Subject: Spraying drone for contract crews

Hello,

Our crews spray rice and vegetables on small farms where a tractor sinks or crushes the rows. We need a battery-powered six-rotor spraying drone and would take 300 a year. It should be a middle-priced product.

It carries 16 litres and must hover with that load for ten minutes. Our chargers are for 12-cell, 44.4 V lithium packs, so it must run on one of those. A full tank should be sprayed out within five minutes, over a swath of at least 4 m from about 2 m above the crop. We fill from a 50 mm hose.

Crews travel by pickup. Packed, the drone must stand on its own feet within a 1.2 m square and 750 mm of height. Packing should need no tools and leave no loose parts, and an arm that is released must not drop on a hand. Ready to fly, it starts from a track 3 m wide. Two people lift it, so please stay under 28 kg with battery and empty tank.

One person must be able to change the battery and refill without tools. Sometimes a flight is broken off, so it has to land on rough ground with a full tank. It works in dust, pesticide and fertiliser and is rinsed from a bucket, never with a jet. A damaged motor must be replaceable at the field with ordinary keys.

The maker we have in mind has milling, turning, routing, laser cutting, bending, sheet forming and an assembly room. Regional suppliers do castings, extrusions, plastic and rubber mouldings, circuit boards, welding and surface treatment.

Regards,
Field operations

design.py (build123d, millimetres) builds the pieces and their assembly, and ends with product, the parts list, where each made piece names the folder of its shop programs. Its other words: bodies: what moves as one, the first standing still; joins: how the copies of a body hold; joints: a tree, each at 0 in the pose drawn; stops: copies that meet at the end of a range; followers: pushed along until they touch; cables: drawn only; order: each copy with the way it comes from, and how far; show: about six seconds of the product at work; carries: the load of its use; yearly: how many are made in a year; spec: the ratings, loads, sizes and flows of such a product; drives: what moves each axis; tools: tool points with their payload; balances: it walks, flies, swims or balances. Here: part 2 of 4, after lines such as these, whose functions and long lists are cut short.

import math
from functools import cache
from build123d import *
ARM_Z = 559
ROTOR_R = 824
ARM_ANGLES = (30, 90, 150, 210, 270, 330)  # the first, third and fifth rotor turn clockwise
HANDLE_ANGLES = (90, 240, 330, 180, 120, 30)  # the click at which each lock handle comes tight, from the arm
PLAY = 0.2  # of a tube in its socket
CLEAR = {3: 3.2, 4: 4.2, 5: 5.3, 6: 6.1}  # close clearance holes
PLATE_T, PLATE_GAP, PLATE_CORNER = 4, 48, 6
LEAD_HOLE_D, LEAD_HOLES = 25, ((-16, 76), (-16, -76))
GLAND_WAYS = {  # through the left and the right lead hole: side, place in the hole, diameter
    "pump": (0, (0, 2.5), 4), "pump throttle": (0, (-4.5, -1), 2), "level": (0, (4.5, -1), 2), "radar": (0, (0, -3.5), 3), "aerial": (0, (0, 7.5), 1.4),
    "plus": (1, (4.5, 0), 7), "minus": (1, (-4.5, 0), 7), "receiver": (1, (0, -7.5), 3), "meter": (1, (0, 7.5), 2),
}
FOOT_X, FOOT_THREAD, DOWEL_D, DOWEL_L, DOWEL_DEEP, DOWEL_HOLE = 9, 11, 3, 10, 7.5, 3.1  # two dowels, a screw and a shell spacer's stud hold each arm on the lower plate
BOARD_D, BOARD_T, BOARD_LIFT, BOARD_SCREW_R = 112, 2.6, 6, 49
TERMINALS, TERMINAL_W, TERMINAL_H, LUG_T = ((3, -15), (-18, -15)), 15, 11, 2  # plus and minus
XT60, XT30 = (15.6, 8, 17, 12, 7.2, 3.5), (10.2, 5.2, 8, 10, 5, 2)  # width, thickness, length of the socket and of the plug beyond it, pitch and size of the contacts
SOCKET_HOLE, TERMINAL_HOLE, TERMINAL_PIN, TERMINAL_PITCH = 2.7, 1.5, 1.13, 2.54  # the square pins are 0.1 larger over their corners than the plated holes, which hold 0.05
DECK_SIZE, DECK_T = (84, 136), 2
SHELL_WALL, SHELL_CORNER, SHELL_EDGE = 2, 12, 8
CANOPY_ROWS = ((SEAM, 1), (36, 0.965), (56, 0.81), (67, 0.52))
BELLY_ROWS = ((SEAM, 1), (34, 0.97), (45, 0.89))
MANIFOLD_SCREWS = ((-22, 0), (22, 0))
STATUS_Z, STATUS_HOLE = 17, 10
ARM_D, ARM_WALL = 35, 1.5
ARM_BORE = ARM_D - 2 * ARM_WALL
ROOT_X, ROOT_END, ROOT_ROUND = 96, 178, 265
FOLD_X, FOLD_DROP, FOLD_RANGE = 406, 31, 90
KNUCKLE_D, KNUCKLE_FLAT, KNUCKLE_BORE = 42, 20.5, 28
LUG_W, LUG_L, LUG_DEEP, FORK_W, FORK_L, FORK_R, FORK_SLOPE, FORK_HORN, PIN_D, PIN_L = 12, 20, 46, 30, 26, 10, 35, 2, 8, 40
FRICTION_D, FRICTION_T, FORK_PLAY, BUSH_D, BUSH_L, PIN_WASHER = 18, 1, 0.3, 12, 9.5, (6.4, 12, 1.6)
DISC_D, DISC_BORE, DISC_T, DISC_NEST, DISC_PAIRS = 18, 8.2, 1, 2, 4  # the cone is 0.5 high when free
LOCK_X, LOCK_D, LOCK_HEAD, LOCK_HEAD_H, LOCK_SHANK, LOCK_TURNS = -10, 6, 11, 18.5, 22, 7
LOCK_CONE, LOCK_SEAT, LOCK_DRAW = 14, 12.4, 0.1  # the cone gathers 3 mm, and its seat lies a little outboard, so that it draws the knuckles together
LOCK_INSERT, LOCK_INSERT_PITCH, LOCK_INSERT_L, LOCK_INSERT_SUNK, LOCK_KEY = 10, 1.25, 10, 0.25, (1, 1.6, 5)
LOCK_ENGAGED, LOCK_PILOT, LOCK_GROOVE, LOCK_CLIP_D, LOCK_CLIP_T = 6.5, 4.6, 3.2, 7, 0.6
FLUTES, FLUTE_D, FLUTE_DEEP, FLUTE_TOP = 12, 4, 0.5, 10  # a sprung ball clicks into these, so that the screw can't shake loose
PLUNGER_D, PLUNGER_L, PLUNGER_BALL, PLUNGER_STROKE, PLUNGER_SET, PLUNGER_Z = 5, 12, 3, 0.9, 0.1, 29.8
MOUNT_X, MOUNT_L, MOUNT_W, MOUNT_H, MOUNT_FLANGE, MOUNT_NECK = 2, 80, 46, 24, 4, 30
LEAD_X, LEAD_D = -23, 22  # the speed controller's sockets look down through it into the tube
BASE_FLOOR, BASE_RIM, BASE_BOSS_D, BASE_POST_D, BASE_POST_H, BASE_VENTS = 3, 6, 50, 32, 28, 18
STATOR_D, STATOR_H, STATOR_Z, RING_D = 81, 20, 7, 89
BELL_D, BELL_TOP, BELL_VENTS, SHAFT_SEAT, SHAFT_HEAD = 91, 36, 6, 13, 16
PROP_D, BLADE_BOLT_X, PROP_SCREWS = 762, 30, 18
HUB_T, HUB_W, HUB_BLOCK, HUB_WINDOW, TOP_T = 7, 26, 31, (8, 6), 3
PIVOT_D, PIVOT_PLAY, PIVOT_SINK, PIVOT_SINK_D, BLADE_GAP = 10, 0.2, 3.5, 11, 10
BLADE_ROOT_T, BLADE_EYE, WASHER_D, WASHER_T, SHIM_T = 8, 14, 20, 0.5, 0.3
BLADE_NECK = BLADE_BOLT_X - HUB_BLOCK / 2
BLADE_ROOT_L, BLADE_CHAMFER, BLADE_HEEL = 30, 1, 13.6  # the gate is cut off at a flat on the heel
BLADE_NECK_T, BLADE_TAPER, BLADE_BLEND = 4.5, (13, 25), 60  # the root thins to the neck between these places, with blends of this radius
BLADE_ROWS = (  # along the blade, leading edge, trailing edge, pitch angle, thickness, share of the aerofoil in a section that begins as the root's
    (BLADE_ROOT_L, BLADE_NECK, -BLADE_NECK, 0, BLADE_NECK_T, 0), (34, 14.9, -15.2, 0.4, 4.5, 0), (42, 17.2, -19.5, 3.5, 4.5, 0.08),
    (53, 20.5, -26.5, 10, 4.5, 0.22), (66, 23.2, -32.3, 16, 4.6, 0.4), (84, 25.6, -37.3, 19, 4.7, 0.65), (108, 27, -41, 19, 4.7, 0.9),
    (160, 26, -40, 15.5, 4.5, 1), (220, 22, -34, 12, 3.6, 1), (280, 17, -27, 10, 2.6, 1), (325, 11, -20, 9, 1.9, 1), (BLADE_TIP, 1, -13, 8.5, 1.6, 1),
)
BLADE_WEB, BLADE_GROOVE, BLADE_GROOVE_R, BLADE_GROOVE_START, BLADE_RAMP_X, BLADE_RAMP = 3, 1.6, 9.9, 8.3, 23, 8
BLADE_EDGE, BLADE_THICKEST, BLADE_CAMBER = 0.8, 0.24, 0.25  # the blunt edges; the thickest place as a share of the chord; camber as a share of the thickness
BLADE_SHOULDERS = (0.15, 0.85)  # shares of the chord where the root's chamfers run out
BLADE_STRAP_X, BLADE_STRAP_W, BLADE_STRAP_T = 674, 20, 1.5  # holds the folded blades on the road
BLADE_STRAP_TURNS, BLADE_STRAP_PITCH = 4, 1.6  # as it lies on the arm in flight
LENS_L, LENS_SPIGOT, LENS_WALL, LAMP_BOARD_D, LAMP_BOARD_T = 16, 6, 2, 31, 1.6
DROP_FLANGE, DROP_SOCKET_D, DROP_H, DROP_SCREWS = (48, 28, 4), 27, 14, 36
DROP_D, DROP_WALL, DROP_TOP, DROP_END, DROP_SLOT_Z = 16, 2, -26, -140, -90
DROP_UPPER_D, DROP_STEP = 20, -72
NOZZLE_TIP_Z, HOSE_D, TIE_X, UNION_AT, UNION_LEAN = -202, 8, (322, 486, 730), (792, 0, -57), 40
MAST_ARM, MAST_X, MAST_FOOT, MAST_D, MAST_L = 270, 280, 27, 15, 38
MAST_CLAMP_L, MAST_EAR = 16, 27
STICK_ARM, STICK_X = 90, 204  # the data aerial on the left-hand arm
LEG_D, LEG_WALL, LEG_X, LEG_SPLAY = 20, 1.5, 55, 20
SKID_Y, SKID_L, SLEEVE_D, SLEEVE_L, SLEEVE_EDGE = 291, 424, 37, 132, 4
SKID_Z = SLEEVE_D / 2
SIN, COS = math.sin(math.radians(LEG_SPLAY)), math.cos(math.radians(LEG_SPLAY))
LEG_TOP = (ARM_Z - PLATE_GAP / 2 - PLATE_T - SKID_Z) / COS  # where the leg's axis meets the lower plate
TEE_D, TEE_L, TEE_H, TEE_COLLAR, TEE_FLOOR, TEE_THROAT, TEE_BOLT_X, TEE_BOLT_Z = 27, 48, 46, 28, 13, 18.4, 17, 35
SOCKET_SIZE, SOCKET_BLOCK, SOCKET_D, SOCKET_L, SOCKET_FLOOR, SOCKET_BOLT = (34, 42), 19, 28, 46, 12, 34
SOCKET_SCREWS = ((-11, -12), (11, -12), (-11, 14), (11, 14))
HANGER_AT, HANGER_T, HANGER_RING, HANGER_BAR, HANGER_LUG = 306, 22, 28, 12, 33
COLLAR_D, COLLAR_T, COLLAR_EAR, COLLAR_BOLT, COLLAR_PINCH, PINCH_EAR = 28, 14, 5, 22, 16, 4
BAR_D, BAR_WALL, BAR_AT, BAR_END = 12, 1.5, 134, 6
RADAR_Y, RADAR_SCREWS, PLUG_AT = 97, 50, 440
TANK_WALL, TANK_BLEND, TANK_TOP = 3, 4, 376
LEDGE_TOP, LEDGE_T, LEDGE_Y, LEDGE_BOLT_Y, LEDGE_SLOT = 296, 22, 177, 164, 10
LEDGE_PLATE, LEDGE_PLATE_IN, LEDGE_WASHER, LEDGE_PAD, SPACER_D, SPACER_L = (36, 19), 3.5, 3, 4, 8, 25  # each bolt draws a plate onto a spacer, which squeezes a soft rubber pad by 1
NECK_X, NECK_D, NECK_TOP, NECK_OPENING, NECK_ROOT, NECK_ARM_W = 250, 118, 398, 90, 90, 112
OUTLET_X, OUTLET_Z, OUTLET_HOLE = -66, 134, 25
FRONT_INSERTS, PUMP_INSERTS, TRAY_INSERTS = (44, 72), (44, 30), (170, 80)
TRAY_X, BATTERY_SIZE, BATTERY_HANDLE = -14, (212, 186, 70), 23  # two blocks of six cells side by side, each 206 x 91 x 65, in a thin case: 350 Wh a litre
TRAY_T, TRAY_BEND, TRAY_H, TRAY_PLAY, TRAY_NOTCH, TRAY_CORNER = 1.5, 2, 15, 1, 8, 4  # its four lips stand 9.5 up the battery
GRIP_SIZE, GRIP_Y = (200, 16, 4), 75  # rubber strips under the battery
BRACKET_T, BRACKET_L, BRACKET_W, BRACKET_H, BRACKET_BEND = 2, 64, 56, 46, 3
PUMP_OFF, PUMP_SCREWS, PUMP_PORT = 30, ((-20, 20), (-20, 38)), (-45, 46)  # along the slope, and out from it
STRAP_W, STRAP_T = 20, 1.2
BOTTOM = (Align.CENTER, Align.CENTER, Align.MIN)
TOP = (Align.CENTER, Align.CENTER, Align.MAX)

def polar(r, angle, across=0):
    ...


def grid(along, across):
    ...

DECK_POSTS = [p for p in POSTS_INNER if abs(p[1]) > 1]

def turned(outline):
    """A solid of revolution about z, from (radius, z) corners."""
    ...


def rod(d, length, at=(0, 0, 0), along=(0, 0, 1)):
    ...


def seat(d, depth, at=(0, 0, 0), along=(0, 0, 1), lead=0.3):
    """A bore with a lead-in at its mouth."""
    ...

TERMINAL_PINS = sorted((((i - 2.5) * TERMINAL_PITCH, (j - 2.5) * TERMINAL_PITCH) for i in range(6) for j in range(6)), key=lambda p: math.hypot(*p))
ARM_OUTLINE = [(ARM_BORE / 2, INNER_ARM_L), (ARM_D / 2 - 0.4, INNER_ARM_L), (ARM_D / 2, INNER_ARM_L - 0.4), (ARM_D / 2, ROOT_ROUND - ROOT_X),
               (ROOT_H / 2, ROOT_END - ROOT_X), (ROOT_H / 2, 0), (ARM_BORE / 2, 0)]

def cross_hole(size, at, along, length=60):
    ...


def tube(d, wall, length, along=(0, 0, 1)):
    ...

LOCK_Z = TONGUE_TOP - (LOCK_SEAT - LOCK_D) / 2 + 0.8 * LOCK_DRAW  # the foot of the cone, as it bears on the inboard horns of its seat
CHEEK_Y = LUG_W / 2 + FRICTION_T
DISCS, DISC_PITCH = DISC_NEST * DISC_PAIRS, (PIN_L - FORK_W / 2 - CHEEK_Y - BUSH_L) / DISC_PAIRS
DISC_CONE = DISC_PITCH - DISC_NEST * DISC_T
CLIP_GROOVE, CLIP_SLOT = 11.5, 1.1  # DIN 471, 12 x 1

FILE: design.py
PIVOT_PLACES = [(s * BLADE_BOLT_X, 0) for s in (-1, 1)]


def prop_plan():
    with BuildSketch() as plan:
        SlotCenterToCenter(2 * BLADE_BOLT_X, HUB_W)
        with Locations(*grid(PROP_SCREWS, PROP_SCREWS)):
            Circle(CLEAR[3] / 2, mode=Mode.SUBTRACT)
        Circle(SHAFT_HEAD / 2, mode=Mode.SUBTRACT)
    return plan.sketch


def make_prop_hub():
    with BuildPart() as hub:
        extrude(prop_plan(), HUB_T + BLADE_GAP)
        with Locations((0, 0, HUB_T)), GridLocations(HUB_BLOCK + 40, 0, 2, 1):  # the block between stops the blades' folding
            Box(40, 40, BLADE_GAP, align=BOTTOM, mode=Mode.SUBTRACT)
        with Locations((0, 0, HUB_T + BLADE_GAP)):
            Box(HUB_WINDOW[0], HUB_W, HUB_WINDOW[1], align=TOP, mode=Mode.SUBTRACT)
        with Locations(*PIVOT_PLACES):
            Hole(CLEAR[6] / 2, 2 * HUB_T)
            Cylinder(PIVOT_SINK_D / 2, PIVOT_SINK, align=BOTTOM, mode=Mode.SUBTRACT)
        add(seat(SHAFT_HEAD, HUB_T), mode=Mode.SUBTRACT)
    return hub.part


def make_prop_plate():
    with BuildPart() as plate:
        extrude(prop_plan(), TOP_T)
        with Locations(*PIVOT_PLACES):
            Hole(CLEAR[6] / 2, 2 * TOP_T)
    return plate.part


def blade_chord(row, hand):
    """The middles of the leading and the trailing edge; hand is 1 for an anticlockwise rotor."""
    x, lead, trail, pitch, *_ = row
    return [Vector(x, hand * y, y * math.tan(math.radians(pitch))) for y in (lead, trail)]


def aerofoil(s):
    """The share of the full thickness at that share of the chord."""
    return math.sqrt(s / BLADE_THICKEST) * ((1 - s) / (1 - BLADE_THICKEST)) ** ((1 / BLADE_THICKEST - 1) / 2)


def blade_section(row, hand):
    """Either side is a nose, a back and a tail, which at the root are a chamfer, the flat and a chamfer."""
    (lead, trail), (thick, blend) = blade_chord(row, hand), row[4:]
    flat, bevel, steps = thick / 2, BLADE_CHAMFER / (2 * BLADE_NECK), [i / 4 for i in range(5)]
    root = [Vector(0, flat - BLADE_CHAMFER), Vector(bevel, flat), Vector(1 - bevel, flat), Vector(1, flat - BLADE_CHAMFER)]
    stations = (0, *BLADE_SHOULDERS, 1)

    def point(part, t, way):
        s = stations[part] + (stations[part + 1] - stations[part]) * (t if part else t * t)
        foil = Vector(s, BLADE_EDGE / 2 + (0.5 + way * BLADE_CAMBER * blend) * (thick - BLADE_EDGE) * aerofoil(s))
        s, high, _ = (root[part] * (1 - t) + root[part + 1] * t) * (1 - blend) + foil * blend
        return lead + (trail - lead) * s + Vector(0, 0, way * high)

    upper, lower = ([Edge.make_spline([point(part, t, way) for t in steps], parameters=steps) for part in range(3)] for way in (1, -1))
    return Wire([*upper, Edge.make_line(upper[2] @ 1, lower[2] @ 1), *(edge.reversed() for edge in lower[::-1]), Edge.make_line(lower[0] @ 0, upper[0] @ 0)])


def blade_root():
    """The eye and the neck, before they are grooved and bored."""
    with BuildPart() as root:
        with BuildSketch():
            Circle(BLADE_EYE)
            half = [(0, BLADE_EYE), (BLADE_TAPER[0] / 2, BLADE_NECK), (BLADE_ROOT_L, BLADE_NECK)]
            Polygon(*((x, -y) for x, y in half), *half[::-1], align=None)
        extrude(amount=BLADE_ROOT_T / 2, both=True)
        with BuildSketch(Plane.XZ) as side:
            half = [(-2 * BLADE_EYE, BLADE_ROOT_T / 2), (BLADE_TAPER[0], BLADE_ROOT_T / 2), (BLADE_TAPER[1], BLADE_NECK_T / 2), (2 * BLADE_ROOT_L, BLADE_NECK_T / 2)]
            Polygon(*((x, -z) for x, z in half), *half[::-1], align=None)
            fillet(side.vertices().filter_by_position(Axis.X, *BLADE_TAPER), BLADE_BLEND)
        extrude(amount=2 * BLADE_NECK, both=True, mode=Mode.INTERSECT)
        chamfer(root.edges().filter_by(lambda edge: edge.bounding_box().size.X > 0.1), BLADE_CHAMFER)
        split(bisect_by=Plane.YZ.offset(-BLADE_HEEL))
    return root.part


def blade_span(hand):
    return Solid.make_loft([blade_section(row, hand) for row in BLADE_ROWS])


def blade_grooves():
    """Those of the upper face: one round the eye and out along either side, and three between."""
    r, wide, end = BLADE_GROOVE_R, BLADE_GROOVE, 2 * BLADE_RAMP_X
    floor = Plane.XY.offset(BLADE_WEB / 2)
    with BuildPart() as grooves:
        for across, draft, mode in ((2 * r + wide, -1, Mode.ADD), (2 * r - wide, 1, Mode.SUBTRACT)):
            with BuildSketch(floor):
                with Locations((end / 2, 0)):
                    SlotCenterToCenter(end, across)
            extrude(amount=BLADE_WEB, taper=draft, mode=mode)
        with BuildSketch(floor):
            for y in (-r / 2, 0, r / 2):
                start = math.sqrt(BLADE_GROOVE_START ** 2 - y ** 2)
                with Locations(((start + end) / 2, y)):
                    SlotCenterToCenter(end - start, wide)
        extrude(amount=BLADE_WEB, taper=-1)
        split(bisect_by=Plane((BLADE_RAMP_X, 0, BLADE_WEB / 2)).rotated((0, -BLADE_RAMP, 0)))
    return grooves.part


def blade(hand):
    grooves = blade_grooves()
    with BuildPart() as part:
        add(blade_root())
        add(grooves, mode=Mode.SUBTRACT)
        add(grooves, rotation=(180, 0, 0), mode=Mode.SUBTRACT)
        Hole((PIVOT_D + PIVOT_PLAY) / 2, BLADE_ROOT_T)
        add(blade_span(hand))
    return part.part


def make_blade_ccw():
    return blade(1)


def make_blade_cw():
    return blade(-1)


# ---------------------------------------------------------------- lamp, drop tube, mast


@cache
def lens_body(wall=0):
    """The lamp's lens along z from the tube's end, or with wall its hollow."""
    bore = (ARM_BORE - PLAY) / 2
    with BuildPart() as body:
        if wall:
            add(turned([(0, -LENS_SPIGOT), (bore - wall, -LENS_SPIGOT), (bore - wall - 0.4, LENS_L - wall), (0, LENS_L - wall)]))
        else:
            add(turned([(0, -LENS_SPIGOT), (bore - 0.1, -LENS_SPIGOT), (bore, 0), (ARM_D / 2, 0), (ARM_D / 2 - 1.2, LENS_L), (0, LENS_L)]))
        fillet(body.edges().sort_by(Axis.Z)[-1], 6 - wall * 1.2)
    return body.part


def make_lamp_lens():
    with BuildPart() as lens:
        add(lens_body())
        add(lens_body(LENS_WALL), mode=Mode.SUBTRACT)
    return lens.part


LAMP_PADS, LAMP_HOLE = ((-2.4, -9), (2.4, -9)), 1


def make_lamp_board():
    with BuildPart() as board:
        Cylinder(LAMP_BOARD_D / 2, LAMP_BOARD_T, align=BOTTOM)
        with Locations(*LAMP_PADS):
            Hole(LAMP_HOLE / 2, 2 * LAMP_BOARD_T)
    return board.part


DROP_SET_Z = 9.5


def make_drop_flange():
    """Drawn socket up."""
    with BuildPart() as flange:
        with BuildSketch():
            RectangleRounded(*DROP_FLANGE[:2], 6)
            with GridLocations(DROP_SCREWS, 0, 2, 1):
                Circle(CLEAR[3] / 2, mode=Mode.SUBTRACT)
        extrude(amount=DROP_FLANGE[2])
        Cylinder(DROP_SOCKET_D / 2, DROP_H, align=BOTTOM)
        add(seat(DROP_UPPER_D + PLAY, DROP_H + DROP_TOP + MOUNT_H, (0, 0, DROP_H), (0, 0, -1)), mode=Mode.SUBTRACT)
        add(rod(3, DROP_SOCKET_D, (0, 0, DROP_SET_Z), (0, 1, 0)), mode=Mode.SUBTRACT)
    return flange.part


DROP_SLOT, DROP_L = (30, HOSE_D + 1), DROP_TOP - DROP_END
DROP_OUTLINE = [(DROP_D / 2 - DROP_WALL, 0), (DROP_D / 2 - 0.4, 0), (DROP_D / 2, 0.4), (DROP_D / 2, DROP_STEP - DROP_END), (DROP_UPPER_D / 2, DROP_STEP - DROP_END + 2),
                (DROP_UPPER_D / 2, DROP_L), (DROP_D / 2 - DROP_WALL, DROP_L)]


def make_drop_tube():
    with BuildPart() as drop:
        add(turned(DROP_OUTLINE))
        with BuildSketch(Plane.YZ):  # the hose goes in here
            with Locations((0, DROP_SLOT_Z - DROP_END)):
                SlotOverall(*DROP_SLOT, rotation=90)
        extrude(amount=-DROP_D, mode=Mode.SUBTRACT)
    return drop.part


SLIT, MAST_EAR_T, MAST_STUD = 4.4, 5, 7


def make_mast_clamp():
    with BuildPart() as clamp:
        with BuildSketch(Plane.YZ) as section:
            Circle(KNUCKLE_D / 2)
            Rectangle(MAST_CLAMP_L, MAST_FOOT, align=(Align.CENTER, Align.MIN))
            Rectangle(MAST_EAR + 4, SLIT + 2 * MAST_EAR_T, align=(Align.MAX, Align.CENTER))
            fillet(section.vertices().filter_by(lambda v: abs(math.hypot(v.X, v.Y) - KNUCKLE_D / 2) < 0.01 and abs(v.Y) > 1), 2.2)
            Circle((ARM_D + PLAY) / 2, mode=Mode.SUBTRACT)
            Rectangle(2 * MAST_EAR, SLIT, align=(Align.MAX, Align.CENTER), mode=Mode.SUBTRACT)
        extrude(amount=MAST_CLAMP_L / 2, both=True)
        add(rod(5, MAST_FOOT), mode=Mode.SUBTRACT)
        add(rod(CLEAR[3], 20, (0, -MAST_EAR, 0)), mode=Mode.SUBTRACT)
        add(rod(3, 20, (0, -MAST_EAR, -20)), mode=Mode.SUBTRACT)
    return clamp.part


MAST_OUTLINE = [(0, -MAST_STUD), (1.9, -MAST_STUD), (2.5, 0.6 - MAST_STUD), (2.5, -2), (1.9, -2), (1.9, 0), (MAST_D / 2, 0), (MAST_D / 2, MAST_L - 5),
                (MAST_D - 1, MAST_L - 2), (MAST_D - 1, MAST_L), (0, MAST_L)]


def make_mast():
    return turned(MAST_OUTLINE)


# ---------------------------------------------------------------- landing gear

LEVEL = Plane(x_dir=(1, 0, 0), z_dir=(0, SIN, COS), origin=(0, 0, 0))  # a level plane, as a leg sees it; outboard is +y
LEG_L = LEG_TOP - SOCKET_FLOOR - TEE_FLOOR
LEG_HOLES = (((0, 1, 0), TEE_BOLT_Z, 4), ((1, 0, 0), HANGER_AT, 5), ((1, 0, 0), LEG_TOP - SOCKET_BOLT, 4))


def make_leg():
    with BuildPart() as leg:
        add(tube(LEG_D, LEG_WALL, LEG_L))
        for along, z, size in LEG_HOLES:
            add(cross_hole(size, (0, 0, z - TEE_FLOOR), along), mode=Mode.SUBTRACT)
    return leg.part


SKID_HOLES = [SKID_L / 2 + s * (LEG_X + TEE_BOLT_X) for s in (-1, 1)]


def make_skid():
    with BuildPart() as skid:
        add(tube(LEG_D, LEG_WALL, SKID_L, (1, 0, 0)))
        for x in SKID_HOLES:
            add(cross_hole(4, (x, 0, 0), (0, 1, 0)), mode=Mode.SUBTRACT)
    return skid.part


SLEEVE_WALL = (SLEEVE_D - LEG_D) / 2 + 0.3  # the foam is stretched over the skid


def make_sleeve():
    with BuildPart() as sleeve:
        add(tube(SLEEVE_D, SLEEVE_WALL, SLEEVE_L))
        fillet(sleeve.edges().group_by(Axis.Z)[-1].sort_by(SortBy.RADIUS)[-1], SLEEVE_EDGE)
    return sleeve.part


TEE_BOLTS, TEE_BOSS = ((TEE_BOLT_X, 0), (0, TEE_BOLT_Z)), 14.2


@cache
def tee_body():
    with BuildPart() as body:
        Cylinder(TEE_D / 2, TEE_L, rotation=(0, 90, 0))
        add(turned([(0, 0), (TEE_D / 2 - 0.5, 0), (TEE_D / 2 - 0.5, TEE_H - 25), (TEE_COLLAR / 2, TEE_H - 22), (TEE_COLLAR / 2, TEE_H), (0, TEE_H)]))
        with BuildSketch(Plane.XZ):
            with Locations(*TEE_BOLTS):
                Circle(5.5)
        extrude(amount=TEE_BOSS, both=True, taper=3)
    return body.part


def tee_throat():
    """Cores the crotch under the leg's shoulder"""
    return turned([(0, 0), (TEE_THROAT / 2 - 0.2, 0), (TEE_THROAT / 2, TEE_FLOOR), (0, TEE_FLOOR)])


def make_tee():
    with BuildPart() as tee:
        add(tee_body())
        Cylinder((LEG_D + PLAY) / 2, TEE_L, rotation=(0, 90, 0), mode=Mode.SUBTRACT)
        add(rod(LEG_D + PLAY, TEE_H, (0, 0, TEE_FLOOR)), mode=Mode.SUBTRACT)
        add(tee_throat(), mode=Mode.SUBTRACT)
        for x, z in TEE_BOLTS:
            add(cross_hole(4, (x, 0, z), (0, 1, 0)), mode=Mode.SUBTRACT)
    return tee.part


SOCKET_FLAT, SOCKET_THREAD = 13.5, 11


def make_leg_socket():
    """Along the leg, from the point where its axis meets the lower plate."""
    with BuildPart() as socket:
        with BuildSketch(Plane.XY.offset(-SOCKET_BLOCK)):
            RectangleRounded(*SOCKET_SIZE, 6)
        extrude(amount=2 * SOCKET_BLOCK)
        split(bisect_by=LEVEL, keep=Keep.BOTTOM)
        with BuildSketch(Plane.XY.offset(-SOCKET_L)):
            Circle(SOCKET_D / 2)
            Rectangle(2 * SOCKET_FLAT, SOCKET_D, mode=Mode.INTERSECT)
        extrude(amount=SOCKET_L - SOCKET_BLOCK)
        add(seat(LEG_D + PLAY, SOCKET_L - SOCKET_FLOOR, (0, 0, -SOCKET_L)), mode=Mode.SUBTRACT)
        add(cross_hole(4, (0, 0, -SOCKET_BOLT), (1, 0, 0)), mode=Mode.SUBTRACT)
        with Locations(LEVEL), Locations(*SOCKET_SCREWS):
            Cylinder(2, SOCKET_THREAD, align=TOP, mode=Mode.SUBTRACT)
    return socket.part


HANGER_Y, HANGER_Z = SKID_Y - HANGER_AT * SIN, SKID_Z + HANGER_AT * COS
HANGER_SEAT = LEVEL.offset(LEDGE_TOP - HANGER_Z)
HANGER_TAPS = [(s * LEG_X, LEDGE_BOLT_Y - HANGER_Y) for s in (-1, 1)]
HANGER_THREAD = 34


def make_hanger():
    """Braces the two legs of one side; the tank's ledge is bolted under its lugs."""
    with BuildPart() as hanger:
        with BuildSketch() as plan:
            Rectangle(2 * LEG_X, HANGER_BAR)
            with GridLocations(2 * LEG_X, 0, 2, 1):
                Circle(HANGER_RING / 2)
                Rectangle(2 * SOCKET_FLAT, HANGER_LUG, align=(Align.CENTER, Align.MAX))
            fillet(plan.vertices().filter_by(lambda v: abs(abs(v.Y) - HANGER_BAR / 2) < 0.01 and abs(v.X) < LEG_X), 4.2)
            fillet(plan.vertices().group_by(Axis.Y)[0], 6)
            Rectangle(2 * (LEG_X + SOCKET_FLAT), 100, mode=Mode.INTERSECT)
            with GridLocations(2 * LEG_X, 0, 2, 1):
                Circle((LEG_D + PLAY) / 2, mode=Mode.SUBTRACT)
        extrude(amount=HANGER_T / 2, both=True)
        split(bisect_by=HANGER_SEAT, keep=Keep.TOP)
        with Locations(HANGER_SEAT), Locations(*HANGER_TAPS):
            Cylinder(2.5, 40, mode=Mode.SUBTRACT)
        for s in (-1, 1):
            add(rod(CLEAR[5], SOCKET_FLAT, (s * LEG_X, 0, 0), (s, 0, 0)), mode=Mode.SUBTRACT)
            add(rod(5, HANGER_THREAD, (s * (LEG_X + SOCKET_FLAT), 0, 0), (-s, 0, 0)), mode=Mode.SUBTRACT)
    return hanger.part


COLLAR_GAP = BAR_D + 0.4
COLLAR_W = COLLAR_GAP + 2 * COLLAR_EAR
PINCH_X = SLIT / 2 + PINCH_EAR


def make_collar():
    """A slit ring that a screw pinches on the leg, with a fork on its other side."""
    with BuildPart() as collar:
        with BuildSketch() as plan:
            Circle(COLLAR_D / 2)
            Rectangle(COLLAR_W, COLLAR_BOLT + 6, align=(Align.CENTER, Align.MAX))
            Rectangle(2 * PINCH_X, COLLAR_PINCH + 4, align=(Align.CENTER, Align.MIN))
            fillet(plan.vertices().filter_by(lambda v: 1 < abs(v.Y) < COLLAR_D / 2), 2.2)
            Circle((LEG_D + PLAY) / 2, mode=Mode.SUBTRACT)
            Rectangle(SLIT, COLLAR_D, align=(Align.CENTER, Align.MIN), mode=Mode.SUBTRACT)
            with Locations((0, -COLLAR_D / 2)):
                RectangleRounded(COLLAR_GAP, COLLAR_D, 2.2, align=(Align.CENTER, Align.MAX), mode=Mode.SUBTRACT)
        extrude(amount=COLLAR_T / 2, both=True)
        add(cross_hole(4, (0, -COLLAR_BOLT, 0), (1, 0, 0)), mode=Mode.SUBTRACT)
        add(rod(CLEAR[3], 20, (0, COLLAR_PINCH, 0), (1, 0, 0)), mode=Mode.SUBTRACT)
        add(rod(3, 20, (0, COLLAR_PINCH, 0), (-1, 0, 0)), mode=Mode.SUBTRACT)
    return collar.part


BAR_Y, BAR_Z = SKID_Y - BAR_AT * SIN - COLLAR_BOLT * COS, SKID_Z + BAR_AT * COS - COLLAR_BOLT * SIN
BAR_L = round(2 * (BAR_Y + BAR_END))
BAR_HOLES = [*(((1, 0, 0), BAR_L / 2 + s * BAR_Y, 4) for s in (-1, 1)), *(((0, 0, 1), BAR_L / 2 + RADAR_Y + s * RADAR_SCREWS / 2, 3) for s in (-1, 1))]


def make_cross_bar():
    with BuildPart() as bar:
        add(tube(BAR_D, BAR_WALL, BAR_L, (0, 1, 0)))
        for along, y, size in BAR_HOLES:
            add(cross_hole(size, (0, y, 0), along), mode=Mode.SUBTRACT)
    return bar.part


def ledge_plate(hole, thickness):
    """Reaches in under the tank's ledge from its bolt."""
    with BuildPart() as plate:
        with BuildSketch():
            with Locations((0, LEDGE_PLATE_IN)):
                RectangleRounded(*LEDGE_PLATE, 3)
            Circle(hole / 2, mode=Mode.SUBTRACT)
        extrude(amount=thickness)
    return plate.part


def make_tank_washer():
    return ledge_plate(CLEAR[5], LEDGE_WASHER)


def make_tank_pad():
    return ledge_plate(SPACER_D, LEDGE_PAD)


def channel(width, length, high, thickness, bend, corner):
    """Sheet bent to a U along y; width is the inside."""
    with BuildPart() as part:
        with BuildSketch(Plane.XZ) as section:
            Rectangle(width + 2 * thickness, high, align=(Align.CENTER, Align.MIN))
            fillet(section.vertices().group_by(Axis.Y)[0], bend + thickness)
            with Locations((0, thickness)):
                RectangleRounded(width, 2 * high, bend, align=(Align.CENTER, Align.MIN), mode=Mode.SUBTRACT)
        extrude(amount=length / 2, both=True)
        fillet(part.edges().filter_by(Axis.X).group_by(Axis.Z)[-1], corner)
    return part.part


TRAY_SIZE = [side + 2 * TRAY_PLAY for side in BATTERY_SIZE[:2]]


def tray_holes():
    with BuildSketch() as holes:
        with Locations(*grid(*TRAY_INSERTS)):
            Circle(CLEAR[5] / 2)
        with GridLocations(50, 0, 3, 1):
            RectangleRounded(38, 120, 10)
    return holes.sketch


def make_battery_tray():
    with BuildPart() as tray:
        for (width, length), turn in ((TRAY_SIZE, 0), (TRAY_SIZE[::-1], 90)):
            add(channel(width, length - 2 * TRAY_NOTCH, TRAY_H, TRAY_T, TRAY_BEND, TRAY_CORNER), rotation=(0, 0, turn))
        extrude(tray_holes(), TRAY_T, mode=Mode.SUBTRACT)
    return tray.part


BRACKET_CORNER = 6


def make_pump_bracket():
    with BuildPart() as bracket:
        add(channel(BRACKET_W, BRACKET_L, BRACKET_H, BRACKET_T, BRACKET_BEND, BRACKET_CORNER))
        with Locations(*grid(*PUMP_INSERTS[::-1])):
            Hole(CLEAR[5] / 2, 2 * BRACKET_T)
        for y, z in PUMP_SCREWS:
            add(cross_hole(4, (0, y, z), (1, 0, 0), 2 * BRACKET_W), mode=Mode.SUBTRACT)
    return bracket.part


# ---------------------------------------------------------------- bought parts

HEADS = {"ISO4762": {3: (5.5, 3, 2.5), 4: (7, 4, 3), 5: (8.5, 5, 4)}, "ISO7380": {3: (5.7, 1.65, 2), 4: (7.6, 2.2, 2.5), 5: (9.5, 2.75, 3), 6: (10.5, 3.3, 4)}}
NUTS = {3: (5.5, 2.4, 4), 4: (7, 3.2, 5), 5: (8, 4.7, 6.2), 6: (10, 5.2, 7)}


def with_socket(outline, key, depth):
    with BuildPart() as part:
        add(turned(outline))
        with BuildSketch(Plane.XY.offset(outline[-1][1])):
            RegularPolygon(key / 2, 6, major_radius=False)
        extrude(amount=-depth, mode=Mode.SUBTRACT)
    return part.part


@cache
def make_screw(name):
    standard, size = name.split()
    d, length = map(int, size[1:].split("x"))
    if standard == "ISO4026":
        return with_socket([(0, -length), (d / 2 - 0.3, -length), (d / 2, 0.3 - length), (d / 2, 0), (0, 0)], d / 2, d / 2)
    across, high, key = HEADS[standard][d]
    crown = [(across / 2, 0.9 * high), (0.45 * across, high)] if standard == "ISO4762" else [(across / 2, 0.15 * high), (0.4 * across, 0.65 * high), (0.24 * across, high)]
    return with_socket([(0, -length), (d / 2 - 0.3, -length), (d / 2, 0.3 - length), (d / 2, 0), (across / 2, 0), *crown, (0, high)], key, 0.55 * high)


@cache
def make_nut(name):
    standard, size = name.split()
    d = int(size[1:])
    flats, high, with_ring = NUTS[d]
    total = with_ring if standard == "ISO10511" else high
    with BuildPart() as nut:
        with BuildSketch():
            RegularPolygon(flats / 2, 6, major_radius=False)
        extrude(amount=high)
        Cylinder(0.46 * flats, total, align=BOTTOM)
        Hole(d / 2, 2 * total)
    return nut.part


def make_ring(bore, outside, high):
    return turned([(bore / 2, 0), (outside / 2, 0), (outside / 2, high), (bore / 2, high)])


SHOULDER_THREAD, PIN_HEAD, PIN_HEAD_H = 11, 13, 5.5


def make_hinge_pin():
    """ISO 7379: shoulder 8 up from z = 0, M6 below."""
    r, head, top = PIN_D / 2 - 0.015, PIN_HEAD / 2, PIN_L + PIN_HEAD_H
    return with_socket([(0, -SHOULDER_THREAD), (2.5, -SHOULDER_THREAD), (3, 0.5 - SHOULDER_THREAD), (3, 0), (r, 0), (r, PIN_L), (head, PIN_L), (head, top - 0.6), (head - 0.6, top), (0, top)], 4, 3.3)


def make_disc_spring():
    """As it is loaded; its outer edge stands on z = 0."""
    return turned([(DISC_D / 2, 0), (DISC_D / 2, DISC_T), (DISC_BORE / 2, DISC_T + DISC_CONE), (DISC_BORE / 2, DISC_CONE)])


def make_wave_washer(bore, outside, thickness, high):
    """At its working height."""
    wave = (high - thickness) / 2
    rims = [Edge.make_spline([(*polar(d / 2, a), wave + wave * math.cos(math.radians(3 * a))) for a in range(0, 360, 10)], periodic=True) for d in (bore, outside)]
    with BuildPart() as washer:
        extrude(Face.make_surface_from_curves(*rims), thickness, dir=(0, 0, 1))
    return washer.part


def make_plunger():
    """Its nose lies on z = 0, and its slot at the other end."""
    r, ball = PLUNGER_D / 2, PLUNGER_BALL / 2 + 0.05
    with BuildPart() as body:
        add(turned([(0, -PLUNGER_L), (r - 0.4, -PLUNGER_L), (r, 0.4 - PLUNGER_L), (r, -0.4), (r - 0.4, 0), (ball - 0.09, 0), (ball - 0.09, -0.2), (ball, -0.2), (ball, -7.4), (0, -7.4)]))
        with Locations((0, 0, -PLUNGER_L)):
            Box(PLUNGER_D, 0.8, 0.9, align=BOTTOM, mode=Mode.SUBTRACT)
    return body.part


def make_plunger_ball():
    with BuildPart() as ball:
        Sphere(PLUNGER_BALL / 2)
    return ball.part


def make_lock_insert():
    """With its keys driven home; they lie in the depth of its outer thread, and end flush with the knuckle."""
    deep, wide, long = LOCK_KEY
    with BuildPart() as insert:
        add(make_ring(LOCK_D, LOCK_INSERT, LOCK_INSERT_L))
        with Locations((0, 0, LOCK_INSERT_L + LOCK_INSERT_SUNK)), GridLocations(0, LOCK_INSERT - deep - 0.2, 1, 2):
            Box(wide, deep, long, align=TOP)
    return insert.part


def make_lock_clip():
    """DIN 6799, open toward -y."""
    gap, r = 0.42 * LOCK_GROOVE, LOCK_CLIP_D / 2
    with BuildPart() as clip:
        with BuildSketch():
            Circle(r)
            Circle(LOCK_GROOVE / 2, mode=Mode.SUBTRACT)
            half = [(gap, 0), (gap, -r / 4), (0.55 * r, -r)]
            Polygon(*((-x, y) for x, y in half), *half[::-1], align=None, mode=Mode.SUBTRACT)
        extrude(amount=LOCK_CLIP_T)
    return clip.part


def make_dowel():
    r = DOWEL_D / 2
    return turned([(0, 0), (r - 0.3, 0), (r, 0.3), (r, DOWEL_L - 0.3), (r - 0.3, DOWEL_L), (0, DOWEL_L)])


def make_circlip():
    with BuildPart() as clip:
        with BuildSketch():
            with Locations((0, 0.35)):
                Circle(7.2)
            with Locations((-3.35, -6.3), (3.35, -6.3)):
                Circle(1.9)
                Circle(0.85, mode=Mode.SUBTRACT)
            Circle(CLIP_GROOVE / 2, mode=Mode.SUBTRACT)
            Rectangle(3.3, 12, align=(Align.CENTER, Align.MAX), mode=Mode.SUBTRACT)
        extrude(amount=1)
    return clip.part

def make_stator():
    """24 wound teeth on an aluminium spider"""
    with BuildPart() as stator:
        add(turned([(BASE_POST_D / 2, 0), (26.5, 0), (26.5, STATOR_H), (23, STATOR_H), (23, 4), (19, 4), (19, STATOR_H), (BASE_POST_D / 2, STATOR_H)]))
        with BuildSketch():
            with PolarLocations(STATOR_D / 2 - 7.3, 24):
                Rectangle(14, 3.6)
            with PolarLocations(STATOR_D / 2 - 1.2, 24):
                Rectangle(2, 8)
        extrude(amount=STATOR_H)
        with BuildSketch(Plane.XY.offset(-3)):
            with PolarLocations(32.5, 24):
                Rectangle(10, 6.8)
        extrude(amount=STATOR_H + 6)
    return stator.part


def make_magnet_ring():
    with BuildPart() as ring:
        add(make_ring(RING_D - 3, RING_D, STATOR_H))
        with BuildSketch(Plane.XY.offset(0.5)):  # 28 magnets
            with PolarLocations(STATOR_D / 2 + 1.8, 28):
                Rectangle(2.6, 7)
        extrude(amount=STATOR_H - 1)
    return ring.part


def connector_body(size, length):
    """Either half of an XT connector; the bevelled end, toward +x, keys it and is minus."""
    with BuildPart() as half:
        with BuildSketch() as plan:
            Rectangle(*size[:2])
            chamfer(plan.vertices().group_by(Axis.X)[-1], size[1] / 3)
        extrude(amount=length)
    return half.part


def contacts(size):
    """From the mating face on z = 0 down into the socket."""
    *_, pitch, d = size
    return [rod(d, 6, (s * pitch / 2, 0, -6)) for s in (-1, 1)]


def make_power_plug(size):
    """With the sleeves over its solder cups."""
    with BuildPart() as plug:
        add(connector_body(size, size[3] - 4))
        with GridLocations(size[4], 0, 2, 1):
            Cylinder(size[4] / 2 - 0.6, size[3], align=BOTTOM)
        add(contacts(size))
    return plug.part


ARM_MOUTH, SMALL_MOUTH = Pos(0, XT60[2] - 2, XT60[1] / 2) * Rot(-90, 0, 0), Pos(0, 0, XT30[2])  # the XT60 lies on the board and faces its arm; the XT30 stands


def make_power_socket(size, mouth):
    """Its pins stand in the board."""
    with BuildPart() as socket:
        add(mouth * Pos(0, 0, -size[2]) * connector_body(size, size[2]))
        with GridLocations(size[4], 0, 2, 1):
            Cylinder(SOCKET_HOLE / 2 - 0.1, BOARD_T + 1, align=TOP)
        add([mouth * pin for pin in contacts(size)], mode=Mode.SUBTRACT)
    return socket.part


def make_terminal():
    with BuildPart() as terminal:
        Box(TERMINAL_W, TERMINAL_W, TERMINAL_H, align=BOTTOM)
        with Locations(*TERMINAL_PINS):
            Box(TERMINAL_PIN, TERMINAL_PIN, BOARD_T + 1, align=TOP)  # only their corners bite into the plating
        add(rod(6, TERMINAL_H, (0, 0, 1)), mode=Mode.SUBTRACT)
    return terminal.part


LUG_REACH, LUG_BARREL = 20.5, 6.8


def make_cable_lug():
    """The lead leaves along x."""
    with BuildPart() as lug:
        with BuildSketch():
            Circle(5.5)
            Polygon((0, -5.5), (5.5, -5.5), (13, -2), (13, 2), (5.5, 5.5), (0, 5.5), align=None)
            Circle(3.2, mode=Mode.SUBTRACT)
        extrude(amount=LUG_T)
        add(rod(LUG_BARREL, 10, (LUG_REACH, 0, LUG_BARREL / 2 + 0.1), (-1, 0, 0)))
    return lug.part


SPIGOT_L, SIGNAL_X, SIGNAL_L, SIGNAL_TONGUE = 8, 7, 8, (2.4, 5, 4)
PHASE_YS, PHASE_Z, PHASE_END, PHASE_PLUG, PHASE_PIN = (5, 0, -5), 6.9, 22, (4.5, 10), (3.5, 7)
ESC_MOUTH = Pos(LEAD_X, 0, -SPIGOT_L) * Rot(0, 0, -90) * Rot(180, 0, 0)  # minus lies toward the arm's -y, as at the hub
SIGNAL_MOUTHS = [Pos(LEAD_X + s * SIGNAL_X, 0, -SPIGOT_L) for s in (-1, 1)]  # throttle, lamp


def make_speed_controller():
    """Potted whole. It lies on the lid, with the motor's sockets at its outboard end and all others in a spigot under it"""
    with BuildPart() as unit:
        with Locations((-4, 0, 0)):
            Box(74, 30, 4.5, align=BOTTOM)
        with Locations((PHASE_END, 0, 0)):
            Box(11, 20, 11, align=(Align.MIN, Align.CENTER, Align.MIN))
        with Locations((-52, -7, 5.5), (-52, 7, 5.5)):
            Cylinder(5, 24, rotation=(0, 90, 0))
        add(rod(LEAD_D - 0.4, SPIGOT_L, (LEAD_X, 0, -SPIGOT_L)))
        add([ESC_MOUTH * pin for pin in contacts(XT60)] + [rod(*PHASE_PIN, (PHASE_END, y, PHASE_Z), (1, 0, 0)) for y in PHASE_YS], mode=Mode.SUBTRACT)
        with Locations(*SIGNAL_MOUTHS):
            Box(*SIGNAL_TONGUE, align=BOTTOM, mode=Mode.SUBTRACT)
    return unit.part


def make_signal_plug():
    with BuildPart() as plug:
        Box(3.6, 7, SIGNAL_L, align=TOP)
        Box(*SIGNAL_TONGUE, align=BOTTOM)
    return plug.part


def make_phase_plug():
    (d, length), (pin, reach) = PHASE_PLUG, PHASE_PIN
    return turned([(0, -length), (d / 2, -length), (d / 2, 0), (pin / 2, 0), (pin / 2, reach - 1), (pin / 2 - 0.7, reach), (0, reach)])


PHASE_WAYS = [polar(2.2, angle) for angle in (60, 180, 300)]


def make_gland(hole, length, ways, flange=0):
    """A rubber plug, a little over size, that goes down from z = 0 and is slit to each lead's hole"""
    r, over = hole / 2, round(hole / 30, 1)
    with BuildPart() as gland:
        add(turned([(0, -length), (r - 0.3, -length), (r + over, 0.5 + over - length), (r + over, 0), (0, 0)]))
        if flange:
            Cylinder(r + flange, flange, align=BOTTOM)
        for place, d in ways:
            with Locations(place):
                Cylinder(d / 2, 3 * length, mode=Mode.SUBTRACT)
    return gland.part


def make_lead_gland(side):
    return make_gland(LEAD_HOLE_D, PLATE_T + 2, [way[1:] for way in GLAND_WAYS.values() if way[0] == side], 2)


VALVE_Z, CAP_Z, HOSE_END = -154, -168, DROP_END + 8


def make_nozzle_body():
    """Clamps on the drop tube; its side housing holds the diaphragm that stops drips. A short hose is pushed on its barbs first, and is undone at the union."""
    barbs = [corner for z in (14, 10, 6) for corner in ((2.7, HOSE_END + z), (3.2, HOSE_END + z - 4))]
    with BuildPart() as body:
        add(turned([(2, HOSE_END + 14), *barbs, (2.7, HOSE_END + 2), (2.7, HOSE_END), (5.7, HOSE_END), (5.7, DROP_END), (DROP_D / 2 - 0.045, DROP_END),
                    (DROP_D / 2 - 0.045, DROP_END + 11), (10, DROP_END + 11), (10, DROP_END - 2), (8.5, DROP_END - 4), (8.5, CAP_Z - 8), (2, CAP_Z - 8)]))
        add(Plane((0, 0, VALVE_Z), z_dir=(1, 0, 0)) * turned([(0, 4), (7, 4), (7, 10), (12.5, 11), (12.5, 22), (8, 24), (7.5, 33), (0, 34)]))
        with Locations((-12, 0, DROP_END + 6)):
            Box(7, 9, 8)
            Cylinder(2.7, 17, rotation=(90, 0, 0))
    return body.part


def make_nozzle_cap():
    with BuildPart() as cap:
        add(turned([(8.5, CAP_Z), (11, CAP_Z), (12, CAP_Z - 3), (12, CAP_Z - 16), (8, CAP_Z - 25), (5, CAP_Z - 25), (5, CAP_Z - 11), (8.5, CAP_Z - 11)]))
        fillet(cap.edges().filter_by(GeomType.CIRCLE).group_by(SortBy.RADIUS)[-1].sort_by(Axis.Z)[0], 20)
        with Locations((0, 0, CAP_Z - 11)), GridLocations(0, 27, 1, 2):
            Box(4, 6, 13)
    return cap.part


def make_nozzle_tip():
    """Its fan spreads along y; it is turned across the line of flight before the cap is locked."""
    with BuildPart() as tip:
        add(turned([(2, CAP_Z - 8), (7.5, CAP_Z - 8), (7.5, CAP_Z - 11), (5, CAP_Z - 11), (5, NOZZLE_TIP_Z + 5), (3, NOZZLE_TIP_Z), (0.5, NOZZLE_TIP_Z), (0.5, NOZZLE_TIP_Z + 3), (2, NOZZLE_TIP_Z + 5)]))
        with Locations((0, 0, NOZZLE_TIP_Z)):
            Box(1, 10, 3, mode=Mode.SUBTRACT)
    return tip.part


def make_union():
    half = [(HOSE_D / 2, 17), (6, 17), (6, 15), (5, 15), (5, 14), (7, 14), (7, 5), (5, 3)]
    return turned([*half, *((r, -z) for r, z in half[::-1])])


def hose_wrap(tube_d, thickness, start=0):
    """Round a tube, and the hose or the bundle of leads under it."""
    hose_z = -(tube_d + HOSE_D) / 2
    lean = math.degrees(math.asin((tube_d - HOSE_D) / (tube_d + HOSE_D)))
    with BuildSketch() as wrap:
        for grow, mode in ((start + thickness, Mode.ADD), (start, Mode.SUBTRACT)):
            (a, b), (c, d) = polar(tube_d / 2 + grow, -lean), polar(HOSE_D / 2 + grow, -lean)
            Circle(tube_d / 2 + grow, mode=mode)
            Polygon((-a, b), (-c, d + hose_z), (c, d + hose_z), (a, b), align=None, mode=mode)
            with Locations((0, hose_z)):
                Circle(HOSE_D / 2 + grow, mode=mode)
    return wrap.sketch


def make_blade_strap():
    """As it is wound up for flight. Its first turn is drawn through its own slot, and stays on the arm; the turns grip one another, here along one line."""
    with BuildPart() as strap:
        for turn in range(BLADE_STRAP_TURNS):
            extrude(Plane.YZ * hose_wrap(ARM_D, BLADE_STRAP_T, turn * BLADE_STRAP_PITCH), BLADE_STRAP_W / 2, both=True)
        with Locations((0, 0, ARM_D / 2 + 0.5)):
            Box(BLADE_STRAP_W, BLADE_STRAP_T, (BLADE_STRAP_TURNS - 1) * BLADE_STRAP_PITCH + 0.5, align=BOTTOM)
    return strap.part


def make_cable_tie(tube_d):
    with BuildPart() as tie:
        extrude(Plane.YZ * hose_wrap(tube_d, 1.2), 1.8, both=True)
        with Locations((0, 0, -tube_d / 2 - HOSE_D - 0.5)):
            Box(6, 6, 4.5, align=TOP)
    return tie.part


def make_case(length, width, high, corner=4):
    with BuildPart() as case:
        with BuildSketch():
            RectangleRounded(length, width, corner)
        extrude(amount=high)
        chamfer(case.edges().group_by(Axis.Z)[-1], 1)
    return case.part


def make_module(length, width, high):
    """A cased board with a row of sockets in each end"""
    with BuildPart() as module:
        add(make_case(length, width, high))
        with Locations((0, 0, high / 2)), GridLocations(length, 0, 2, 1):
            Box(4, width - 12, 6, mode=Mode.SUBTRACT)
    return module.part


CANOPY_STANDOFF = (CANOPY_ROWS[-1][0] - SHELL_WALL - PLATE_GAP / 2 - PLATE_T - DECK_T, 12, 10)  # length, stud, tapped depth
BOARD_STANDOFF, SHELL_STANDOFF = (BOARD_LIFT, 8, 4), (BELLY_ROWS[-1][0] - SHELL_WALL - PLATE_GAP / 2 - PLATE_T, 10, 8)


def make_standoff(length, stud, tapped):
    with BuildPart() as standoff:
        with BuildSketch():
            RegularPolygon(2.75, 6, major_radius=False)
        extrude(amount=length)
        Cylinder(1.5, stud, align=TOP)
        add(rod(3, tapped, (0, 0, length - tapped)), mode=Mode.SUBTRACT)
    return standoff.part


def make_grommet():
    r, t = LEAD_HOLE_D / 2, SHELL_WALL
    return turned([(9.5, -2), (r + 2.5, -2), (r + 2.5, 0), (r, 0), (r, t), (r + 2.5, t), (r + 2.5, t + 2), (9.5, t + 2)])


def make_receiver():
    with BuildPart() as puck:
        Cylinder(25, 12, align=BOTTOM)
        fillet(puck.edges().sort_by(Axis.Z)[-1], 6)
        fillet(puck.edges().sort_by(Axis.Z)[0], 2)
    return puck.part


SMA = 6.35


def make_aerial_socket():
    return turned([(0, -5), (2, -5), (2, -2), (4.5, -2), (4.5, 0), (SMA / 2, 0), (SMA / 2, 8), (0, 8)])


def make_aerial():
    """Screws on its socket along z, and bends up along y."""
    with BuildPart() as aerial:
        add(turned([(SMA / 2, 0), (4.5, 0), (4.5, 8), (3.5, 9), (3.5, 15), (0, 15), (0, 7), (SMA / 2, 7)]))
        add(Plane((0, 0, 11.5), z_dir=(0, 1, 0)) * turned([(0, 0), (3.2, 0), (3.2, 22), (2.6, 26), (2.4, 80), (0, 81)]))
    return aerial.part


def make_stick_aerial():
    """Stands on the inner arm, on a self-adhesive foot."""
    with BuildPart() as aerial:
        with Locations((STICK_X - ROOT_X, 0, ARM_D / 2 - 1)):
            add(turned([(0, 0), (6, 0), (6, 7), (3, 9), (2.6, 60), (0, 61)]))
        add(Plane.YZ * turned(ARM_OUTLINE), mode=Mode.SUBTRACT)
    return aerial.part


def make_status_lamp():
    r = STATUS_HOLE / 2 - 0.05
    return turned([(0, -5), (r, -5), (r, SHELL_WALL + 0.3), (r + 2, SHELL_WALL + 0.3), (r + 2, SHELL_WALL + 1.5), (r - 1, SHELL_WALL + 3.5), (0, SHELL_WALL + 4)])


MANIFOLD_R, MANIFOLD_H, MANIFOLD_EAR, MANIFOLD_PORTS, MANIFOLD_INLET = 30, 26, 10, -8, (240, -19)


def make_manifold():
    """One inlet and six outlets for 8 mm hose; it hangs from z = 0"""
    with BuildPart() as manifold:
        Cylinder(16, MANIFOLD_H, align=TOP)
        with BuildSketch():
            SlotCenterToCenter(math.dist(*MANIFOLD_SCREWS), 10)
        extrude(amount=-MANIFOLD_EAR)
        ports = [*((a, MANIFOLD_PORTS) for a in ARM_ANGLES), MANIFOLD_INLET]
        for angle, z in ports:
            add(rod(13, MANIFOLD_R - 12, (*polar(12, angle), z), (*polar(1, angle), 0)))
        for angle, z in ports:
            add(rod(HOSE_D, MANIFOLD_R - 9, (*polar(9, angle), z), (*polar(1, angle), 0)), mode=Mode.SUBTRACT)
        add(make_ring(10, 22, MANIFOLD_H - 6).moved(Pos(0, 0, 2.5 - MANIFOLD_H)), mode=Mode.SUBTRACT)
        with Locations(*MANIFOLD_SCREWS):
            Hole(2, MANIFOLD_EAR)
    return manifold.part


FILLER_D, FILLER_H, FILLER_PITCH = 100, 16, 6


def make_filler_ring():
    r = NECK_OPENING / 2
    return turned([(r - 3, -4), (r - 0.1, -4), (r - 0.1, 0), (r + 8, 0), (r + 8, 2), (FILLER_D / 2, 2), (FILLER_D / 2, FILLER_H), (r, FILLER_H), (r, FILLER_H - 2), (r - 3, FILLER_H - 2)])


def make_strainer():
    r = NECK_OPENING / 2
    with BuildPart() as basket:
        add(turned([(0, -40), (r - 10, -40), (r - 3.5, FILLER_H - 2), (r - 0.3, FILLER_H - 2), (r - 0.3, FILLER_H - 0.5), (r - 5, FILLER_H - 0.5), (r - 11, -39), (0, -39)]))
        with Locations((0, 0, -40)), PolarLocations(20, 6):
            Hole(8, 3)
    return basket.part


def make_filler_cap():
    with BuildPart() as cap:
        add(turned([(FILLER_D / 2, 3), (NECK_D / 2 - 1, 3), (NECK_D / 2 - 2, FILLER_H + 2), (NECK_D / 2 - 5, FILLER_H + 4), (14, FILLER_H + 5), (11, FILLER_H + 9),
                    (1, FILLER_H + 9), (1, FILLER_H), (FILLER_D / 2, FILLER_H)]))
        with PolarLocations(NECK_D / 2 + 6, 12):
            Cylinder(10, 2 * FILLER_H, align=BOTTOM, mode=Mode.SUBTRACT)
    return cap.part


G14, OUTLET_H, ELBOW_Z, ELBOW_REACH = 13.16, 24, -17.5, 30
SUMP_D, SUMP_PITCH, SUMP_BORE, SUMP_L, SUMP_SEAL, SUMP_GAP = 32, 2, 21, 11, 2, 1.6


def make_outlet_neck():
    """Welded to the sump by its flange."""
    r = OUTLET_HOLE / 2 - 0.1
    return turned([(SUMP_BORE / 2, TANK_WALL), (r, TANK_WALL), (r, 0), (19, 0), (19, -2), (SUMP_D / 2, -2), (SUMP_D / 2, -SUMP_L), (SUMP_BORE / 2, -SUMP_L)])


def make_outlet():
    """The sump's cap: it screws off by hand, drains the tank, and brings filter and level switch out with it. A G1/4 port is in its floor."""
    r, floor = SUMP_BORE / 2 - 0.5, -SUMP_L - SUMP_GAP
    with BuildPart() as outlet:
        add(turned([(0, 26), (0, 24), (r - 1.5, 24), (r - 1.5, -14), (G14 / 2, -14), (G14 / 2, -OUTLET_H), (21, -OUTLET_H), (23, 2 - OUTLET_H), (23, -9), (19, -8), (19, -3),
                    (SUMP_D / 2, -3), (SUMP_D / 2, floor), (r, floor), (r, 26)]))
        with Locations((0, 0, 13)):
            Box(30, 5, 18, mode=Mode.SUBTRACT)
    return outlet.part


def make_elbow():
    with BuildPart() as elbow:
        Cylinder(G14 / 2, 7, align=BOTTOM)
        with BuildSketch():
            RegularPolygon(8, 6, major_radius=False)
        extrude(amount=-5.5)
        Cylinder(7.5, 24, align=TOP)
        add(rod(21, ELBOW_REACH + 9, (0, -9, ELBOW_Z), (0, 1, 0)))
        add(rod(8.4, 7 - ELBOW_Z, (0, 0, ELBOW_Z)), mode=Mode.SUBTRACT)
        add(rod(12, ELBOW_REACH + 5, (0, -5, ELBOW_Z), (0, 1, 0)), mode=Mode.SUBTRACT)
    return elbow.part


def make_pump():
    """In the bracket's frame: diaphragm head, crank case, and the stator that the bell turns round."""
    with BuildPart() as pump:
        with BuildSketch(Plane.XZ.offset(2)):
            with Locations((0, PUMP_OFF)):
                RectangleRounded(BRACKET_W, 46, 5)
        extrude(amount=28)
        with BuildSketch(Plane.XZ.offset(30)):
            with Locations((0, PUMP_OFF + 5)):
                RectangleRounded(BRACKET_W - 4, 54, 10)
        extrude(amount=34)
        add(rod(20, 2 * BRACKET_W - 32, (16 - BRACKET_W, *PUMP_PORT), (1, 0, 0)))
        for s, hose in ((-1, 12), (1, HOSE_D)):  # push-in ports: suction, pressure
            add(rod(hose, 18, (s * (BRACKET_W - 16), *PUMP_PORT), (-s, 0, 0)), mode=Mode.SUBTRACT)
        add(rod(35, 26, (0, -2, PUMP_OFF), (0, 1, 0)))
        add(rod(6, 44, (0, -20, PUMP_OFF), (0, 1, 0)), mode=Mode.SUBTRACT)
        for y, z in PUMP_SCREWS:
            for s in (-1, 1):
                add(rod(4, 10, (s * BRACKET_W / 2, y, z), (-s, 0, 0)), mode=Mode.SUBTRACT)
    return pump.part


def make_pump_rotor():
    return turned([(0, -19), (2.98, -19), (2.98, 24), (8, 24), (8, 25), (18, 25), (18, 0), (21, 0), (21, 26), (17, 30), (0, 30)])


def make_flow_meter():
    with BuildPart() as meter:
        add(make_ring(HOSE_D, 15, 52).moved(Pos(0, 0, -26)))
        Cylinder(13, 24)
        Cylinder(HOSE_D / 2, 52, mode=Mode.SUBTRACT)
    return meter.part


def make_radar():
    """Hangs from z = 0 on two saddles."""
    with BuildPart() as radar:
        with BuildSketch(Plane.XY.offset(-BAR_D / 2 - 1)):
            RectangleRounded(64, 88, 8)
        extrude(amount=-20)
        chamfer(radar.edges().group_by(Axis.Z)[0], 3)
        with Locations((0, 0, -3)), GridLocations(0, RADAR_SCREWS, 1, 2):
            Box(20, 12, 5, align=TOP)
        Cylinder(BAR_D / 2, 100, rotation=(90, 0, 0), mode=Mode.SUBTRACT)
        with GridLocations(0, RADAR_SCREWS, 1, 2):
            Cylinder(1.5, 16, align=TOP, mode=Mode.SUBTRACT)
    return radar.part


def make_main_socket():
    """In its collar's frame: a tab between the ears, and the body against their ends."""
    with BuildPart() as socket:
        with Locations((0, -COLLAR_BOLT - 1, 0)):
            Box(BAR_D, 14, COLLAR_T)
        with BuildSketch(Plane.XZ.offset(COLLAR_BOLT + 6)):
            RectangleRounded(22, 32, 6)
        extrude(amount=21)
        with BuildSketch(Plane.XZ.offset(COLLAR_BOLT + 15)):
            RectangleRounded(14, 24, 4)
        extrude(amount=12, mode=Mode.SUBTRACT)
        add(cross_hole(4, (0, -COLLAR_BOLT, 0), (1, 0, 0)), mode=Mode.SUBTRACT)
    return socket.part


def make_main_plug():
    with BuildPart() as plug:
        with BuildSketch(Plane.XZ.offset(COLLAR_BOLT + 27)):
            RectangleRounded(22, 32, 6)
        extrude(amount=58)
        fillet(plug.edges().group_by(Axis.Y)[0], 5)
        with BuildSketch(Plane.XZ.offset(COLLAR_BOLT + 15)):
            RectangleRounded(14.04, 24.04, 4.02)
        extrude(amount=12)
    return plug.part


BATTERY_Z = TANK_TOP + TRAY_T + GRIP_SIZE[2]


def make_battery():
    length, width, high = BATTERY_SIZE
    with BuildPart() as pack:
        Box(length - 6, width - 2, high, align=BOTTOM)
        fillet(pack.edges().filter_by(Axis.X), 6)
        with Locations(*grid(length - 16, width - 26)):  # corner guards
            Box(16, 26, high, align=BOTTOM)
        with BuildSketch(Plane.YZ.offset(length / 2 - 2.5)):  # ribs on its front end
            with Locations((0, high / 2)):
                for angle in (-38, 0, 38, 90):
                    Rectangle(high + 30 * (angle != 90) - 4, 4, rotation=angle)
        extrude(amount=1.5, both=True)
        with BuildSketch(Plane.YZ.offset(3 - length / 2)):  # the charge display and two grooves in its rear end
            with Locations((24, high - 11)):
                RectangleRounded(56, 14, 2)
            with Locations((0, high / 4)), GridLocations(0, 10, 1, 2):
                Rectangle(width - 60, 2)
        extrude(amount=1, mode=Mode.SUBTRACT)
        with BuildSketch(Plane.XY.offset(0.6 * high)):  # the handle on its rear end
            with Locations((-length / 2, 0)):
                RectangleRounded(2 * BATTERY_HANDLE, 84, 12)
                RectangleRounded(2 * BATTERY_HANDLE - 14, 68, 6, mode=Mode.SUBTRACT)
        extrude(amount=6, both=True)
    return pack.part


STRAP_KNEE = (BATTERY_SIZE[1] / 2 - 3, BATTERY_Z + BATTERY_SIZE[2])
STRAP_FOOT = (HANGER_Y - HANGER_T / 2 * SIN, HANGER_Z + HANGER_T / 2 * COS + STRAP_T / 2)


def make_strap():
    """Over the battery, and round the bar of each hanger."""
    (edge, top), foot = STRAP_KNEE, STRAP_FOOT
    with BuildPart() as strap:
        with BuildSketch(Plane.YZ):
            inner = [(-foot[0], foot[1]), (-edge, top), (edge, top), foot]
            Polygon(*inner[::-1], (-foot[0] - 1.3 * STRAP_T, foot[1]), (-edge - STRAP_T / 2, top + STRAP_T), (edge + STRAP_T / 2, top + STRAP_T), (foot[0] + 1.3 * STRAP_T, foot[1]), align=None)
            with Locations(*[Pos(s * HANGER_Y, HANGER_Z) * Rot(0, 0, s * LEG_SPLAY) for s in (-1, 1)]):
                RectangleRounded(HANGER_BAR + 2 * STRAP_T, HANGER_T + 2 * STRAP_T, STRAP_T)
                Rectangle(HANGER_BAR, HANGER_T, mode=Mode.SUBTRACT)
        extrude(amount=STRAP_W / 2, both=True)
    return strap.part


def make_buckle():
    """The strap passes through it along y."""
    with BuildPart() as buckle:
        with BuildSketch(Plane.XY.offset(-2)):
            RectangleRounded(STRAP_W + 8, 26, 3)
            with Locations((0, 7)):
                Rectangle(STRAP_W, 6, mode=Mode.SUBTRACT)
        extrude(amount=7)
        with Locations((0, 0, -0.05)):
            Box(STRAP_W + 0.1, 30, STRAP_T + 0.2, align=BOTTOM, mode=Mode.SUBTRACT)
    return buckle.part


def make_tank_loop():
    with BuildPart() as loop:
        with BuildSketch():
            RectangleRounded(36, 16, 4)
            RectangleRounded(28, 8, 1, mode=Mode.SUBTRACT)
        extrude(amount=4)
    return loop.part


def make_tube_plug():
    """Its four thin ribs bend back in the tube."""
    r = LEG_D / 2
    with BuildPart() as plug:
        add(turned([(0, 0), (r - 3.9, 0), (r - 3.9, -11), (r - 2.7, -11), (r - 2.7, 0), (r - 0.4, 0), (r - 0.4, 2), (r - 1.2, 3), (0, 3)]))
        for k in range(4):
            add(make_ring(LEG_D - 6, LEG_D - 2 * LEG_WALL + 0.5, 0.9).moved(Pos(0, 0, -2.4 * (k + 1))))
    return plug.part

# ---------------------------------------------------------------- places

FLIP = Rot(180, 0, 0)
HUB = Pos(0, 0, ARM_Z)
PLATE_Z = PLATE_GAP / 2 + PLATE_T  # the plates' outer faces, over and under the arms' axes
BELLY = HUB * FLIP
BELLY_DEEP = BELLY_ROWS[-1][0]
BOARD = HUB * Pos(0, 0, BOARD_LIFT - PLATE_GAP / 2)
SIX = range(6)
ARMS = [HUB * Rot(0, 0, a) for a in ARM_ANGLES]
FOLDS = [arm * Pos(FOLD_X, 0, 0) for arm in ARMS]
LOCKS = [fold * Pos(LOCK_X, 0, LOCK_Z) * Rot(0, 0, a) for fold, a in zip(FOLDS, HANDLE_ANGLES)]
PLUNGERS = [fold * Plane((LOCK_X + LOCK_CONE / 2 - FLUTE_DEEP + PLUNGER_STROKE - PLUNGER_SET, 0, PLUNGER_Z), z_dir=(-1, 0, 0)).location for fold in FOLDS]
HINGES = [fold * Plane((0, 0, -FOLD_DROP), z_dir=(0, 1, 0)).location for fold in FOLDS]
NUT_SEATS = [hinge * FLIP * Pos(0, 0, FORK_W / 2) for hinge in HINGES]
DISC_SEATS = [hinge * Pos(0, 0, CHEEK_Y + BUSH_L + pair * DISC_PITCH + i * DISC_T) * (Pos() if pair % 2 else Pos(0, 0, DISC_T + DISC_CONE) * FLIP)
              for hinge in HINGES for pair in range(DISC_PAIRS) for i in range(DISC_NEST)]  # the stack bears by its inner edges
CANOPY_SEATS = [HUB * Pos(x, y, CANOPY_ROWS[-1][0]) for x, y in DECK_POSTS]
MOUNTS = [arm * Pos(ROTOR_R, 0, 0) for arm in ARMS]
